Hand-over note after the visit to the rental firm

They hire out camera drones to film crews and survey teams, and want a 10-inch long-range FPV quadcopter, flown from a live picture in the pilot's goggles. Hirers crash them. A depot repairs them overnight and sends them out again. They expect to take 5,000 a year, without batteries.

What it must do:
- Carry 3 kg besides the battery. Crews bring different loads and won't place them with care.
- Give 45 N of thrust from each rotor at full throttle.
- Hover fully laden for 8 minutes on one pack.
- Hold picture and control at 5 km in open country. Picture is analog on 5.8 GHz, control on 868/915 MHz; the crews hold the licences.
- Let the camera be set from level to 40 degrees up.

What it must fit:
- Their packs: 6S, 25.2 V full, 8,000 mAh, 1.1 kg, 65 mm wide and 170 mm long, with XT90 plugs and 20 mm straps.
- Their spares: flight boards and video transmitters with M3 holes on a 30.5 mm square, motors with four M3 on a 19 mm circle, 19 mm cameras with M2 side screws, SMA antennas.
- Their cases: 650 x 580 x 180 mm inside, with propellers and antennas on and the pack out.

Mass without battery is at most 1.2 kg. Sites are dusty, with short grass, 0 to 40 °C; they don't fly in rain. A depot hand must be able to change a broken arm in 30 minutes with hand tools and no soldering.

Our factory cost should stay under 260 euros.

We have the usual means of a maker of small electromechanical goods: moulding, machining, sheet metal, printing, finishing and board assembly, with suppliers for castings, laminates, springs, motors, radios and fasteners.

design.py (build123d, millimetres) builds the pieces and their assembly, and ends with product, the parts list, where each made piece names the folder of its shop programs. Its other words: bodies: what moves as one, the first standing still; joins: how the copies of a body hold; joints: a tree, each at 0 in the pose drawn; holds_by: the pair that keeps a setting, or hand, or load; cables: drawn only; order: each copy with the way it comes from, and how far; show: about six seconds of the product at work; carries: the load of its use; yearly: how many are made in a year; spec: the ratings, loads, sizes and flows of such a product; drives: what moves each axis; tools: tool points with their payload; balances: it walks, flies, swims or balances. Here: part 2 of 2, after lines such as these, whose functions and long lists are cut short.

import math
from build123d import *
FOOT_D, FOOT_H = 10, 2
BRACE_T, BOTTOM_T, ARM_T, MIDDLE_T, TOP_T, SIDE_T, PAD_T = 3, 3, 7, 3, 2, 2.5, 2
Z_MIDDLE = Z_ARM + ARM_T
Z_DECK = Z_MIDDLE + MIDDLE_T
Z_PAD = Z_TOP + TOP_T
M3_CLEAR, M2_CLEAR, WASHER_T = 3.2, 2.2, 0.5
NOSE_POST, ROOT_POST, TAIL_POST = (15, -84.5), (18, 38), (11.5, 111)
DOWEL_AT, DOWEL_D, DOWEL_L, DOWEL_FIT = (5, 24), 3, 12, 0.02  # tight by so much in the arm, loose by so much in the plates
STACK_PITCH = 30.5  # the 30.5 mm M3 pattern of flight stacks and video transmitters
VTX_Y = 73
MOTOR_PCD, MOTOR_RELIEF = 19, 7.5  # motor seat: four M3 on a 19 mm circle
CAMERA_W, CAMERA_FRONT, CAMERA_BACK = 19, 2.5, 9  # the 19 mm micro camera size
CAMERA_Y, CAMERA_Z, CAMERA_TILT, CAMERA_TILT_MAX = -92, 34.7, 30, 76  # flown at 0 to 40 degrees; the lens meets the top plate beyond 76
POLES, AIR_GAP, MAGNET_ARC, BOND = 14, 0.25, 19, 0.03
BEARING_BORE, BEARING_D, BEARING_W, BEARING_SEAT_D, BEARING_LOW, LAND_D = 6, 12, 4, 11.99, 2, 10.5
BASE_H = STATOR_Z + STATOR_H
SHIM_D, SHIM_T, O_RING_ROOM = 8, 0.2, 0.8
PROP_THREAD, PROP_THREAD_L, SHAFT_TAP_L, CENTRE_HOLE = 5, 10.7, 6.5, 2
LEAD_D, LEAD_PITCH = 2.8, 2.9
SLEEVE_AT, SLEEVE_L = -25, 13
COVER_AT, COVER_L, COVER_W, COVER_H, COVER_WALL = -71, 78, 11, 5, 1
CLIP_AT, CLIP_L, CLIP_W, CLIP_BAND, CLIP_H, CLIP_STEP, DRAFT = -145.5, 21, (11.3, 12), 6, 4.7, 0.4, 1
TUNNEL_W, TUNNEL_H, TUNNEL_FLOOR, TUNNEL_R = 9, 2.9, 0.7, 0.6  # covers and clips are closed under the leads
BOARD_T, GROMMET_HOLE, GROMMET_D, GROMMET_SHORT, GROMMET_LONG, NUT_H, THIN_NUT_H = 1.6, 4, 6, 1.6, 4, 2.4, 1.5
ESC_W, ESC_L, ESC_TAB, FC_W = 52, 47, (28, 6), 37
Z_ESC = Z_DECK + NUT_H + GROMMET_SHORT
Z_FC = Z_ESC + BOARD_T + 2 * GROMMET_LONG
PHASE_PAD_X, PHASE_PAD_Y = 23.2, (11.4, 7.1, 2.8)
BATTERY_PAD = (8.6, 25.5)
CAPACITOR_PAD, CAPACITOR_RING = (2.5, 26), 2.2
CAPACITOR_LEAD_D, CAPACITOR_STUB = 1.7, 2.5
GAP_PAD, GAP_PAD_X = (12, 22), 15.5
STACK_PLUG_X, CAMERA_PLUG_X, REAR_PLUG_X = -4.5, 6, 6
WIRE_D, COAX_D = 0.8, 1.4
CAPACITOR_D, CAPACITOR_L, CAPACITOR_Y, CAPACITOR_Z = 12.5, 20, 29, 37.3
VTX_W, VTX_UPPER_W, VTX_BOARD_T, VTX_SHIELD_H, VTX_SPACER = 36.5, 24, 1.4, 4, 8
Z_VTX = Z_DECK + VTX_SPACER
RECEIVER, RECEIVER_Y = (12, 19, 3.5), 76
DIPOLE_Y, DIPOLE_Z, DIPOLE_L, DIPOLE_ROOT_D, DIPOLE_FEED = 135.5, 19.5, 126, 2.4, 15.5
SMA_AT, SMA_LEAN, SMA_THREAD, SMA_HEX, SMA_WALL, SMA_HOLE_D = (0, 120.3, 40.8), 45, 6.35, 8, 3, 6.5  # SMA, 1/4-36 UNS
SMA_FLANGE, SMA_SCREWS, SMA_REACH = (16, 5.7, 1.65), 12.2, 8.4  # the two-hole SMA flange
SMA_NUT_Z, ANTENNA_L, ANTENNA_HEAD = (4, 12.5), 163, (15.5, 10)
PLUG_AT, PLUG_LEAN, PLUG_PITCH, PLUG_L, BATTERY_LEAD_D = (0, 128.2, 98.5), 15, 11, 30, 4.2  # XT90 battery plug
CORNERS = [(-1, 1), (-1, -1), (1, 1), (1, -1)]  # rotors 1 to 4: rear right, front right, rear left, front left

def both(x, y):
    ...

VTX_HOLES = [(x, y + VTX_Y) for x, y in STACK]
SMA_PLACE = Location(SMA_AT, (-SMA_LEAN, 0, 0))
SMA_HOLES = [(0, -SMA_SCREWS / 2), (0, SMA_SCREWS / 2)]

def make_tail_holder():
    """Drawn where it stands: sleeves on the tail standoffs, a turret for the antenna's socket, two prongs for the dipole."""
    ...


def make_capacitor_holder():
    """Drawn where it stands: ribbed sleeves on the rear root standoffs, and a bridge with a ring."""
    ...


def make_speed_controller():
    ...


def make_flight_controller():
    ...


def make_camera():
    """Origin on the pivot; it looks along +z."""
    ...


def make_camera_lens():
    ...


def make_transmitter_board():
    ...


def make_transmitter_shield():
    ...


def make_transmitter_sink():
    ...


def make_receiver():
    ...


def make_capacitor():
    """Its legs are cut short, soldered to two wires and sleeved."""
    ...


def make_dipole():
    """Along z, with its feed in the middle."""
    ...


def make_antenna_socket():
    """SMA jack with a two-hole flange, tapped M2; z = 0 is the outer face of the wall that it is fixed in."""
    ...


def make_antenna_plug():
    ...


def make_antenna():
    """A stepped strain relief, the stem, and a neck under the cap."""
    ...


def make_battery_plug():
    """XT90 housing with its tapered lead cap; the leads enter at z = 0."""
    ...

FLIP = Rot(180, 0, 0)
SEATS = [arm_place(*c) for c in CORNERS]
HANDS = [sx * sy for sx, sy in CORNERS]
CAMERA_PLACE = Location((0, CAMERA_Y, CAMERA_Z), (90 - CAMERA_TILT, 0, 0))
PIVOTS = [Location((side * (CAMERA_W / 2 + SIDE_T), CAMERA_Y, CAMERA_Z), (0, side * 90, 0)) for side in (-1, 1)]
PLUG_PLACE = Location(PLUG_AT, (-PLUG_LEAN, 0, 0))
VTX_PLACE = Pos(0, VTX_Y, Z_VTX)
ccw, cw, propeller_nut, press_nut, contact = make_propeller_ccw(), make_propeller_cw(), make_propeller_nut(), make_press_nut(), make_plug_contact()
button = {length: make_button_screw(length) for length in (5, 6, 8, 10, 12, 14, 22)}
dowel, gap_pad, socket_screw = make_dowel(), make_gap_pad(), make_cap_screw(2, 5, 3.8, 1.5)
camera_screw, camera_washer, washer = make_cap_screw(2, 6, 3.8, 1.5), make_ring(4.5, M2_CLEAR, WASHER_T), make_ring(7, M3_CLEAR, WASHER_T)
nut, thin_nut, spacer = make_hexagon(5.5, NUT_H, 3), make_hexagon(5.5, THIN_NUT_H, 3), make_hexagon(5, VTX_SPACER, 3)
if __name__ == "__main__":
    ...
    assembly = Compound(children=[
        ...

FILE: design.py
        *[Pos(x, y, Z_DECK) * gap_pad for x, y in both(GAP_PAD_X, 0)],  # Gap pad
        Pos(0, 0, Z_ESC) * make_speed_controller(),  # Speed controller-1
        Pos(0, 0, Z_FC) * make_flight_controller(),  # Flight controller-1
        make_capacitor_holder(),  # Capacitor holder-1
        Location((0, CAPACITOR_Y, CAPACITOR_Z), (-90, 0, 0)) * make_capacitor(),  # Capacitor-1
        *[Pos(x, y, Z_DECK) * spacer for x, y in VTX_HOLES],  # Transmitter spacer
        *[Pos(x, y, Z_MIDDLE) * FLIP * button[6] for x, y in VTX_HOLES],  # Spacer screw
        *[Pos(x, y, Z_VTX + VTX_BOARD_T) * button[5] for x, y in VTX_HOLES],  # Transmitter screw
        VTX_PLACE * make_transmitter_board(),  # Transmitter board-1
        VTX_PLACE * make_transmitter_shield(),  # Transmitter shield-1
        VTX_PLACE * make_transmitter_sink(),  # Transmitter heat sink-1
        Pos(0, RECEIVER_Y, Z_DECK) * make_receiver(),  # Receiver-1
        make_tail_holder(),  # Tail holder-1
        Location((0, DIPOLE_Y, DIPOLE_Z), (0, 90, 0)) * make_dipole(),  # Receiver antenna-1
        SMA_PLACE * make_antenna_socket(),  # Antenna socket-1
        *[SMA_PLACE * Pos(x, y, 0) * socket_screw for x, y in SMA_HOLES],  # Socket screw
        SMA_PLACE * make_antenna_plug(),  # Antenna plug-1
        SMA_PLACE * make_antenna(),  # Video antenna-1
        PLUG_PLACE * make_battery_plug(),  # Battery plug-1
        *[PLUG_PLACE * Pos(x, y, 0) * contact for x, y in both(PLUG_PITCH / 2, 0)],  # Plug contact
        CAMERA_PLACE * make_camera(),  # Camera-1
        CAMERA_PLACE * make_camera_lens(),  # Camera lens-1
        *[pivot * camera_washer for pivot in PIVOTS],  # Camera washer
        *[pivot * Pos(0, 0, WASHER_T) * camera_screw for pivot in PIVOTS],  # Camera screw
    ])


# ================================================================ product
def copies(name, first, last=None):
    """Pin-1 to Pin-n, or with two numbers from the one to the other."""
    return [f"{name}-{k}" for k in (range(first, last + 1) if last else range(1, first + 1))]


def spot(place, x, y, z):
    return tuple((place * Pos(x, y, z)).position)


def cable(d, finish, points, start=None, end=None, on_camera=0):
    """A cable through points of the frame; its last few points may ride on the camera."""
    at = [Vector(p) for p in points]
    ways = [((at[k] - at[k - 1]).normalized() if k else Vector()) + ((at[k + 1] - at[k]).normalized() if k < len(at) - 1 else Vector()) for k in range(len(at))]
    ways[0], ways[-1] = Vector(start) if start else ways[0], Vector(end) if end else ways[-1]
    bodies = ["frame"] * (len(at) - on_camera) + ["camera"] * on_camera
    return {"d": d, "finish": finish, "through": [[body, [round(v, 2) for v in p], [round(v, 3) for v in way.normalized()]] for body, p, way in zip(bodies, at, ways)]}


def motor_lead(n, k):
    """Lead k of motor n: out between the base's feet, along the arm, round the standoff to its pad."""
    (sx, sy), z, top = CORNERS[n], TUNNEL_FLOOR + TUNNEL_H / 2, Z_ESC + BOARD_T + LEAD_D / 2
    t = HANDS[n] * (1 - k) * LEAD_PITCH
    on_top = [(-11.8, 4.1), (SLEEVE_AT + SLEEVE_L / 2 + 1.5, z + 0.2), (SLEEVE_AT + SLEEVE_L / 2 - 3, z), (SLEEVE_AT - SLEEVE_L / 2, z),
              (COVER_AT + COVER_L / 2 - 8, z), (COVER_AT, z), (CLIP_AT + CLIP_L, z), (CLIP_AT - CLIP_L / 2 + 3, z), (CLIP_AT - CLIP_L / 2 - 3, z + 0.2)]
    inward = [[(27.7, 41, 17), (25.2, 29, top + 0.3), (24.6, 19.5, top + 1.3)], [(30.2, 39.5, 16.6), (28.2, 28, top - 1), (27, 16.5, top + 0.3)],
              [(32.8, 38, 16.2), (31.1, 27, top - 1.8), (29.5, 13, top)]][k] + [(PHASE_PAD_X + 1.4 * (k - 1), PHASE_PAD_Y[k], top + 0.4)]
    return cable(LEAD_D, "black rubber", [spot(SEATS[n], s, t, h) for s, h in on_top] + [(sx * x, sy * y, h) for x, y, h in inward])


def battery_lead(side):
    x, y = BATTERY_PAD
    low = Z_ESC + BOARD_T + BATTERY_LEAD_D / 2
    way = [(x, y, low), (x + 0.5, y + 9, low + 0.6), (x + 1, 47, 30), (x + 1, 60, 37), (x + 1, 75, 38.5), (7.3, 95, 39), (5.2, 106.7, 45.8), (5.3, 116.5, 63)]
    return cable(BATTERY_LEAD_D, "#e0362c plastic" if side > 0 else "black rubber",
                 [(side * px, py, pz) for px, py, pz in way] + [spot(PLUG_PLACE, side * PLUG_PITCH / 2, 0, z) for z in (-6, 4)], start=(0, 1, 0))


def capacitor_lead(side):
    """A slack bow from the capacitor, which the frame holds, to the board, which floats on its grommets."""
    (x, y), low = CAPACITOR_PAD, Z_ESC + BOARD_T
    way = [(CAPACITOR_Y - CAPACITOR_STUB, CAPACITOR_Z), (y - 3.7, CAPACITOR_Z - 1.8), (y - 5.4, CAPACITOR_Z - 6.3), (y - 1.4, low + 2.7), (y, low)]
    return cable(CAPACITOR_LEAD_D, "#e0362c plastic" if side > 0 else "black rubber", [(side * x, py, pz) for py, pz in way], start=(0, -1, 0), end=(0, 0.35, -1))


Z_ESC_PLUG, Z_FC_PLUG = Z_ESC + BOARD_T + 1.5, Z_FC + BOARD_T + 1.5
VTX_FRONT, Z_VTX_PLUG = VTX_Y - VTX_W / 2 + 2, Z_VTX + VTX_BOARD_T + 1.5


def wires(colours):
    """Each wire of a plug at 1 mm pitch, with its offset from the plug's middle."""
    return [(k - (len(colours) - 1) / 2, f"{colour} plastic") for k, colour in enumerate(colours)]


def stack_harness():
    """A loop in front of the stack, from socket to socket."""
    bow = (Z_FC_PLUG - Z_ESC_PLUG) / 2
    return [cable(WIRE_D, finish, [(STACK_PLUG_X + dx, y, z) for y, z in (
        (1 - ESC_L / 2, Z_ESC_PLUG), (-ESC_L / 2 - 3, Z_ESC_PLUG), (-ESC_L / 2 - 3 - bow, Z_ESC_PLUG + bow), (-ESC_L / 2 - 3, Z_FC_PLUG), (1 - FC_W / 2, Z_FC_PLUG))])
        for dx, finish in wires(["white"] * 6 + ["red", "black"])]


def camera_harness():
    """A bow under the top plate gives the 6 mm that the camera draws out at the ends of its tilt."""
    x, back = CAMERA_PLUG_X, -CAMERA_BACK - 2
    way = [(x, 1 - FC_W / 2, Z_FC_PLUG), (x, -26, Z_FC_PLUG + 1), (x, -44, 35), (x - 1, -52, 41.8), (x - 3, -59, 41), (1, -63, 30), (0.3, -68.5, 27.3)]
    return [cable(WIRE_D, finish, [(px + dx, py, pz) for px, py, pz in way] + [spot(CAMERA_PLACE, dx, 5, z) for z in (back - 6, back)], start=(0, -1, 0), on_camera=2)
            for dx, finish in wires(["yellow", "black", "red"])]


def rear_harness(side, colours, onward):
    """From a rear socket of the flight controller down under the capacitor, then onward."""
    x = side * REAR_PLUG_X
    way = [(x, FC_W / 2 - 1, Z_FC_PLUG), (x, 23, Z_FC_PLUG - 0.5), (x - side, 30, 28.5), (side * 3, 42, 25.5), *onward]
    return [cable(WIRE_D, finish, [(px + dx, py, pz) for px, py, pz in way], start=(0, 1, 0), end=(0, 1, 0)) for dx, finish in wires(colours)]


def transmitter_harness():
    """Five ways against the receiver's four, so that the two plugs can't be swapped."""
    return rear_harness(-1, ["red", "black", "black", "yellow", "white"], [(-3, VTX_FRONT, Z_VTX_PLUG)])


def receiver_harness():
    return rear_harness(1, ["red", "black", "green", "white"], [(2, 53, 20), (0, RECEIVER_Y - RECEIVER[1] / 2, Z_DECK + RECEIVER[2] / 2)])


def pigtails():
    return [cable(COAX_D, "black plastic", [(0, 2 * VTX_Y - VTX_FRONT, Z_VTX_PLUG), (0, 100, Z_VTX_PLUG + 0.5), spot(SMA_PLACE, 0, 0, -16), spot(SMA_PLACE, 0, 0, -10)]),
            cable(COAX_D, "black plastic", [(0, RECEIVER_Y + RECEIVER[1] / 2, Z_DECK + RECEIVER[2] / 2), (0, TAIL_POST[1] - 4, DIPOLE_Z), (0, DIPOLE_Y - 4, DIPOLE_Z)])]


def motor_steps(n):
    up, down = [0, 0, 1], [0, 0, -1]
    return [
        {"group": f"bell {n}", "steps": [
            {"put": [f"Bell cap-{n}"]},
            {"put": [f"Motor shaft-{n}"], "from": down, "travel": 25},
            {"put": [f"Flux ring-{n}"], "from": down, "travel": 25},
            # a loading jig sets the north poles into every other notch of the comb, then the south poles; cured, the bell is balanced to G6.3 with epoxy putty
            *[{"put": copies("Magnet", POLES * (n - 1) + 1, POLES * n)[pole::2], "from": down, "travel": 25} for pole in (0, 1)],
            {"put": [f"Preload ring-{n}"], "from": down, "travel": 25},
            {"put": [f"Bearing shim-{n}"], "from": down, "travel": 25}]},
        {"group": f"motor {n}", "steps": [
            {"put": [f"Motor base-{n}"]},
            {"put": [f"Bearing outer ring-{2 * n - 1}", f"Bearing inner ring-{2 * n - 1}"], "from": down, "travel": 8},
            {"put": [f"Bearing outer ring-{2 * n}", f"Bearing inner ring-{2 * n}"], "from": up, "travel": 6},
            {"put": [f"Stator core-{n}", f"Stator winding-{n}"], "from": up, "travel": 20},
            {"put": [f"@bell {n}"], "from": up, "travel": 26},
            {"put": [f"Bell washer-{n}"], "from": down, "travel": 5},
            {"put": [f"Bell screw-{n}"], "from": down, "travel": 8}]},
        {"put": [f"@motor {n}"], "from": up, "travel": 10}]


def above(names, travel=10):
    return {"put": names, "from": [0, 0, 1], "travel": travel}


def below(names, travel=10):
    return {"put": names, "from": [0, 0, -1], "travel": travel}


def thread(d, pitch, start, end, male=False):
    return {"male": male, "d": d, "pitch": pitch, "from": list(start), "to": list(end)}


def plate(folder, grade="6061-T6"):
    return {"folder": folder, "material": f"aluminium {grade}", "finish": "black anodised"}


def screw(size, finish="blackened steel"):
    return {"bought": size, "finish": finish}


ROTORS = (1, 2, 3, 4)
PROPELLERS = ["Propeller CW-1", "Propeller CCW-1", "Propeller CCW-2", "Propeller CW-2"]
SMA_WAY = [0, math.sin(math.radians(SMA_LEAN)), math.cos(math.radians(SMA_LEAN))]
SMA_PITCH = 25.4 / 36
STATOR = "wound stator of a 3115 brushless motor, 12 slots, 900 rpm/V, 25.2 V 85 A"
BEARING = "ball bearing MR126 ZZ, 6 x 12 x 4"
TRANSMITTER = "video transmitter module 5.8 GHz 2.5 W, 7 to 36 V, with heat sink"
CAMERA = "analog FPV camera 19 mm, 5 V 0.6 W"
ANTENNA = "antenna 5.8 GHz, right-hand circular, with SMA plug"
PLUG = "XT90 male battery plug with lead cap, 90 A"
THRUST, PAYLOAD_KG, BATTERY_KG = 45, 3, 1.1  # N a rotor at full throttle
FULL_VOLTS, PHASE_AMPS = 25.2, (40, 80)  # a full 6S pack; a motor's current, lasting and for seconds
RPM, KT = 14560, 60 / (2 * math.pi * 900)  # loaded top speed; N m an ampere at 900 rpm/V

product = {
    "name": "10-inch long-range FPV quadcopter",
    "yearly": 5000,
    "pieces": {
        "Middle plate": plate("middle_plate"),
        "Bottom plate": plate("bottom_plate"),
        "Top plate": plate("top_plate"),
        "Arm": plate("arm", "7075-T6"),
        "Brace": plate("brace"),
        "Camera plate": plate("camera_plate"),
        "Standoff": {"folder": "standoff", "material": "aluminium 6061-T6", "finish": "aluminium"},
        "Battery pad": {"folder": "battery_pad", "material": "rubber EPDM", "finish": "#3d3e40 rubber"},
        "Lead cover": {"folder": "lead_cover", "material": "ABS", "finish": "#303133 plastic"},
        "Lead clip": {"folder": "lead_clip", "material": "PA6", "finish": "#303133 plastic"},
        "Tail holder": {"folder": "tail_holder", "material": "TPU", "finish": "#2a2a2c plastic"},
        "Capacitor holder": {"folder": "capacitor_holder", "material": "TPU", "finish": "#2a2a2c plastic"},
        "Motor base": {"folder": "motor_base", "material": "aluminium 7075-T6", "finish": "black anodised"},
        "Bell cap": {"folder": "bell_cap", "material": "aluminium 7075-T6", "finish": "black anodised"},
        "Flux ring": {"folder": "flux_ring", "material": "mild steel S235", "finish": "#2c2d2f paint"},
        "Motor shaft": {"folder": "motor_shaft", "material": "stainless steel 420", "finish": "stainless steel"},
        "Propeller CCW": {"folder": "propeller_ccw", "material": "PA6-GF30", "finish": "#3c3d40 plastic"},
        "Propeller CW": {"folder": "propeller_cw", "material": "PA6-GF30", "finish": "#3c3d40 plastic"},
        "Speed controller": {"folder": "speed_controller", "material": "FR4", "finish": "black plastic"},
        "Flight controller": {"folder": "flight_controller", "material": "FR4", "finish": "black plastic"},
        "Stator core": {"bought": STATOR, "material": "electrical steel", "finish": "#2f6b45 paint", "grams": 33},
        "Stator winding": {"bought": STATOR, "material": "copper", "finish": "copper", "grams": 25},
        "Magnet": {"bought": "arc magnet N52H, 15 x 5.6 x 1.2", "material": "neodymium", "finish": "nickel", "grams": 0.74},
        "Bearing outer ring": {"bought": BEARING, "material": "bearing steel", "finish": "steel", "grams": 1.2},
        "Bearing inner ring": {"bought": BEARING, "material": "bearing steel", "finish": "steel", "grams": 0.5},
        "Preload ring": {"bought": "ORING 6x1"},
        "Bearing shim": {"bought": f"shim ring {BEARING_BORE} x {SHIM_D} x {SHIM_T}", "material": "steel", "finish": "steel", "grams": 0.04},
        "Bell washer": screw("ISO7089 M3"),  # carries the lift to the lower bearing, metal on metal; the O-ring above only takes up the end play
        "Bell screw": screw("ISO7380 M3x6"),
        "Propeller nut": {"bought": "flanged lock nut DIN 6926 M5", "material": "steel", "finish": "blackened steel", "grams": 2.2,
                          "threads": [thread(PROP_THREAD, 0.8, (0, 0, 0), (0, 0, 7.1))]},
        "Press nut": {"bought": "CLINCH M3"},
        "Standoff bolt": screw("ISO10642 M3x20"),
        "Root bolt": screw("ISO10642 M3x16"),
        "Root dowel": {"bought": f"ISO2338 {DOWEL_D}x{DOWEL_L}"},
        "Deck screw": screw("ISO7380 M3x10"),
        "Top screw": screw("ISO7380 M3x8", "nickel"),
        "Motor screw": screw("ISO7380 M3x12"),
        "Motor washer": screw("ISO7089 M3"),  # keeps the screw's tip 1 mm under the winding
        "Brace screw": screw("ISO7380 M3x14"),
        "Stack screw": screw("ISO7380 M3x22"),
        "Stack nut": screw("ISO4032 M3"),
        "Stack top nut": screw("ISO4035 M3"),
        "Spacer screw": screw("ISO7380 M3x6"),
        "Transmitter screw": screw("ISO7380 M3x5"),
        "Camera screw": screw("ISO4762 M2x6", "nickel"),
        "Camera washer": screw("DIN137 M2", "nickel"),  # keeps the clamp sprung
        "Transmitter spacer": {"bought": "hexagon spacer M3 x 8, tapped through", "material": "aluminium", "finish": "black anodised", "grams": 0.35,
                               "threads": [thread(3, 0.5, (0, 0, 0), (0, 0, VTX_SPACER))]},
        "Grommet": {"bought": "silicone damping grommet M3, for a 4 mm hole", "material": "silicone", "finish": "black rubber", "grams": 0.15},
        "Gap pad": {"bought": "thermal gap pad, soft insulating silicone, 6 W/m K, 22 x 12 x 4", "material": "silicone", "finish": "#3a3c40 rubber", "grams": 3},
        "Foot": {"bought": f"FOOT {FOOT_D}x{FOOT_H}"},
        "Lead sleeve": {"bought": "heat-shrink sleeve 10 mm, glue-lined", "material": "rubber", "finish": "black rubber", "grams": 0.2},
        "Capacitor": {"bought": "electrolytic capacitor 1000 uF 35 V, low ESR, 12.5 x 20", "material": "aluminium", "finish": "black plastic", "grams": 3.8},
        "Transmitter board": {"bought": TRANSMITTER, "material": "FR4", "finish": "#8a8450 plastic", "grams": 5},
        "Transmitter shield": {"bought": TRANSMITTER, "material": "brass", "finish": "brass", "grams": 5},
        "Transmitter heat sink": {"bought": TRANSMITTER, "material": "aluminium", "finish": "#1c1c1e paint", "grams": 7},
        "Receiver": {"bought": "radio receiver module 868/915 MHz, 5 V 0.5 W, sleeved", "material": "FR4", "finish": "black plastic", "grams": 1.2},
        "Receiver antenna": {"bought": "T dipole antenna 868/915 MHz with coaxial cable", "material": "TPE", "finish": "black plastic", "grams": 2.5},
        "Antenna socket": {"bought": "SMA jack with two-hole flange, on a coaxial pigtail", "material": "brass", "finish": "gold", "grams": 3,
                           "threads": [thread(SMA_THREAD, SMA_PITCH, (0, 0, SMA_REACH), (0, 0, 0), True),
                                       *[thread(2, 0.4, (x, y, -SMA_WALL), (x, y, -SMA_WALL - SMA_FLANGE[2])) for x, y in SMA_HOLES]]},
        "Socket screw": screw("ISO4762 M2x5"),
        "Antenna plug": {"bought": ANTENNA, "material": "brass", "finish": "gold", "grams": 2.5,
                         "threads": [thread(SMA_THREAD, SMA_PITCH, (0, 0, SMA_NUT_Z[0]), (0, 0, SMA_REACH))]},
        "Video antenna": {"bought": ANTENNA, "material": "PC", "finish": "#2a2a2c plastic", "grams": 8},
        "Battery plug": {"bought": PLUG, "material": "PA6", "finish": "#38393b plastic", "grams": 4},
        "Plug contact": {"bought": PLUG, "material": "brass", "finish": "gold", "grams": 2.5},
        "Camera": {"bought": CAMERA, "material": "ABS", "finish": "#2a2a2c plastic", "grams": 7,
                   "threads": [thread(2, 0.4, (side * CAMERA_W / 2, 0, 0), (side * (CAMERA_W / 2 - 3.5), 0, 0)) for side in (-1, 1)]},
        "Camera lens": {"bought": CAMERA, "material": "glass", "finish": "#10141a plastic", "grams": 0.5},
    },
    "bodies": {
        "frame": ["Middle plate-1"],
        **{f"rotor {n}": [*[f"{name}-{n}" for name in ("Motor shaft", "Bell cap", "Flux ring", "Preload ring", "Bearing shim", "Bell washer", "Bell screw", "Propeller nut")],
                          PROPELLERS[n - 1], *copies("Bearing inner ring", 2 * n - 1, 2 * n), *copies("Magnet", POLES * (n - 1) + 1, POLES * n)] for n in ROTORS},
        "camera": ["Camera-1", "Camera lens-1", *copies("Camera screw", 2), *copies("Camera washer", 2)],
    },
    "joins": [
        *[[f"Press nut-{n}", "Middle plate-1", "press"] for n in ROTORS],
        *[[f"Root dowel-{n}", f"Arm-{n}", "press"] for n in ROTORS],
        *[[f"Bearing outer ring-{k}", f"Motor base-{(k + 1) // 2}", "press"] for k in range(1, 9)],  # a light press with retaining compound
        *[[f"Stator core-{n}", f"Motor base-{n}", "glue"] for n in ROTORS],
        *[[f"Motor shaft-{n}", f"Bell cap-{n}", "press"] for n in ROTORS],  # the propeller nut clamps the cap on the shaft's collar as well
        *[[f"Flux ring-{n}", f"Bell cap-{n}", "press"] for n in ROTORS],  # with retaining compound
        *[[f"Magnet-{k + 1}", f"Flux ring-{k // POLES + 1}", "glue"] for k in range(4 * POLES)],
        *[[f"{name}-{n}", f"Arm-{n}", "glue"] for n in ROTORS for name in ("Lead cover", "Lead clip")],  # double-sided tape under the whole floor
        *[[f"Foot-{n}", f"Brace-{(n + 1) // 2}", "glue"] for n in ROTORS],
        # The soft holders are stretched 0.2 over what they grip, and lie between the decks
        *[["Capacitor holder-1", post, "press"] for post in ("Standoff-3", "Standoff-5")],
        *[["Tail holder-1", post, "press"] for post in ("Standoff-7", "Standoff-8")],
        ["Capacitor-1", "Capacitor holder-1", "press"],
        ["Receiver antenna-1", "Tail holder-1", "snap"],
        *[[pad, "Middle plate-1", "glue"] for pad in copies("Gap pad", 2)],  # self-adhesive
        ["Battery pad-1", "Top plate-1", "glue"],
        ["Receiver-1", "Middle plate-1", "glue"],  # foam tape
    ],
    "joints": [
        *[{"name": f"rotor {n}", "type": "hinge", "on": "frame", "moves": f"rotor {n}", "at": spot(SEATS[n - 1], 0, 0, BASE_H / 2), "axis": [0, 0, 1]} for n in ROTORS],
        {"name": "camera tilt", "type": "hinge", "on": "frame", "moves": "camera", "at": [0, CAMERA_Y, CAMERA_Z], "axis": [-1, 0, 0],
         "range": [-CAMERA_TILT, CAMERA_TILT_MAX - CAMERA_TILT], "holds_by": ["Camera-1", "Camera plate-1"]},
    ],
    # Direct drive. Full thrust asks 0.74 N m of each rotor, and a laden hover 0.2 N m at 7,900 rpm
    "drives": [{"joint": f"rotor {n}", "by": [f"Stator core-{n}", f"Flux ring-{n}"],
                "rated": round(PHASE_AMPS[0] * KT, 2), "peak": round(PHASE_AMPS[1] * KT, 2), "speed": 6 * RPM} for n in ROTORS],
    "tools": [{"on": "Top plate-1", "at": [0, 0, Z_PAD + PAD_T], "payload_kg": PAYLOAD_KG}],  # pack and load go under the pilot's straps round this plate
    "balances": True,
    # Rails
    #   VBAT   the pilot's own 6S pack, 22.2 V (25.2 full): plug, 10 AWG thin-wall leads, shunts, speed controller; the capacitor lies across it.
    #          A motor's 40 A flow in its phases, at two thirds of the pack's volts; the pack gives 27 A for it, and 40 A for a laden hover.
    #          The flight controller reads the shunts, and throttles back to the plug's 90 A after 2 s above that; 320 A for 2 s warm the leads by 40 K
    #   10 V and 3.3 V   on the speed controller, 0.1 A: gate drivers and their processors
    #   9 V    flight controller, 1 A: video transmitter
    #   5 V    flight controller, 0.5 A: camera, and the 4.5 V
    #   4.5 V  from the 5 V or from USB, through a diode each: receiver, and the 3.3 V of processor, gyro, barometer, log memory and text overlay
    # Motors 1 to 4: channels 1 to 4 of the speed controller, three 16 AWG leads each; back-EMF stands for an encoder, shorted phases for a brake
    # Stack harness: VBAT, two returns, four throttle signals, current. Camera: 5 V, GND, video. Transmitter: 9 V, GND, video return, video, control
    # Capacitor: two 20 AWG wires. Receiver: 4.5 V, GND, two serial lines. Stop: the pilot's arming switch, loss of the link, or the plug; there is no switch or fuse on board
    "cables": [
        *[motor_lead(n, k) for n in range(4) for k in range(3)],
        *[lead(side) for lead in (battery_lead, capacitor_lead) for side in (1, -1)],
        *stack_harness(), *camera_harness(), *transmitter_harness(), *receiver_harness(), *pigtails(),
    ],
    # Every M3 screw and nut goes in with thread lock
    "order": [
        {"put": ["Middle plate-1"]},
        above(copies("Press nut", 4)),
        below(copies("Stack screw", 4), 28),
        above(copies("Stack nut", 4), 25),
        *[step for n in ROTORS for step in ({"group": f"arm {n}", "steps": [{"put": [f"Arm-{n}"]}, above([f"Root dowel-{n}"], 12)]}, below([f"@arm {n}"]))],
        below(["Bottom plate-1"]),
        below(copies("Root bolt", 4), 18),  # the roots' bolts are tightened last, once the braces are on
        below(copies("Standoff bolt", 4), 22),
        below(copies("Deck screw", 4), 12),
        above(copies("Standoff", 8)),
        *[step for n in ROTORS for step in motor_steps(n)],
        below(copies("Motor washer", 8)),
        below(copies("Motor screw", 8), 14),
        below(copies("Brace", 2)),
        below(copies("Brace screw", 8), 16),
        below(copies("Foot", 4)),
        above(copies("Lead sleeve", 4), 2),  # sleeve, cover and clip are slid over a motor's loose leads, then laid on the arm
        above(copies("Lead cover", 4)),
        above(copies("Lead clip", 4)),
        above(copies("Gap pad", 2)),
        {"group": "speed controller", "steps": [{"put": ["Speed controller-1"]}, above(copies("Grommet", 4))]},  # grommets are squeezed through their holes
        above(["@speed controller"], 30),
        above(["Battery plug-1", *copies("Plug contact", 2)]),  # it hangs on its leads, which are soldered now, with the motors' and the capacitor's
        {"group": "flight controller", "steps": [{"put": ["Flight controller-1"]}, below(copies("Grommet", 5, 8))]},
        above(["@flight controller"], 22),
        above(copies("Stack top nut", 4)),
        above(["Receiver-1"]),
        below(copies("Spacer screw", 4)),
        above(copies("Transmitter spacer", 4)),
        above(["Transmitter board-1", "Transmitter shield-1", "Transmitter heat sink-1"], 25),
        above(copies("Transmitter screw", 4)),
        {"group": "capacitor", "steps": [{"put": ["Capacitor holder-1"]}, {"put": ["Capacitor-1"], "from": [0, -1, 0], "travel": 22}]},
        above(["@capacitor"], 20),
        {"group": "tail", "steps": [
            {"put": ["Tail holder-1"]},
            {"put": ["Antenna socket-1"], "from": [-v for v in SMA_WAY], "travel": 22},
            {"put": copies("Socket screw", 2), "from": SMA_WAY, "travel": 10},
            above(["Receiver antenna-1"])]},
        above(["@tail"], 32),
        {"put": ["Antenna plug-1", "Video antenna-1"], "from": SMA_WAY, "travel": 10},
        above(copies("Camera plate", 2)),
        above(["Camera-1", "Camera lens-1"], 28),
        *[{"put": [f"Camera {name}-{n}"], "from": [side, 0, 0], "travel": 8} for n, side in ((1, -1), (2, 1)) for name in ("washer", "screw")],
        above(["Top plate-1"], 6),
        above(copies("Top screw", 8)),
        above(["Battery pad-1"]),
        above(PROPELLERS, 18),  # each is tried on a balancing arbor first
        above(copies("Propeller nut", 4)),
    ],
    "show": [
        {"move": {"camera tilt": -CAMERA_TILT}, "seconds": 0.8},
        {"move": {"camera tilt": 0}, "seconds": 0.8},
        {"move": {f"rotor {n}": 360 * hand for n, hand in zip(ROTORS, HANDS)}, "seconds": 1.4},
        {"move": {f"rotor {n}": 2520 * hand for n, hand in zip(ROTORS, HANDS)}, "seconds": 3, "steady": True},
    ],
    "carries": [{"on": ["Battery pad-1"], "newtons": round(9.81 * (PAYLOAD_KG + BATTERY_KG))}],
    "spec": {"grams": 968, "volts": FULL_VOLTS, "mates": [["Middle plate-1", f"holes {STACK_PITCH}"], ["Arm-1", f"PCD {MOTOR_PCD}"]],
             "loads": [{"on": f"Motor base-{n}", "newtons": THRUST, "way": [0, 0, 1]} for n in ROTORS]},
}
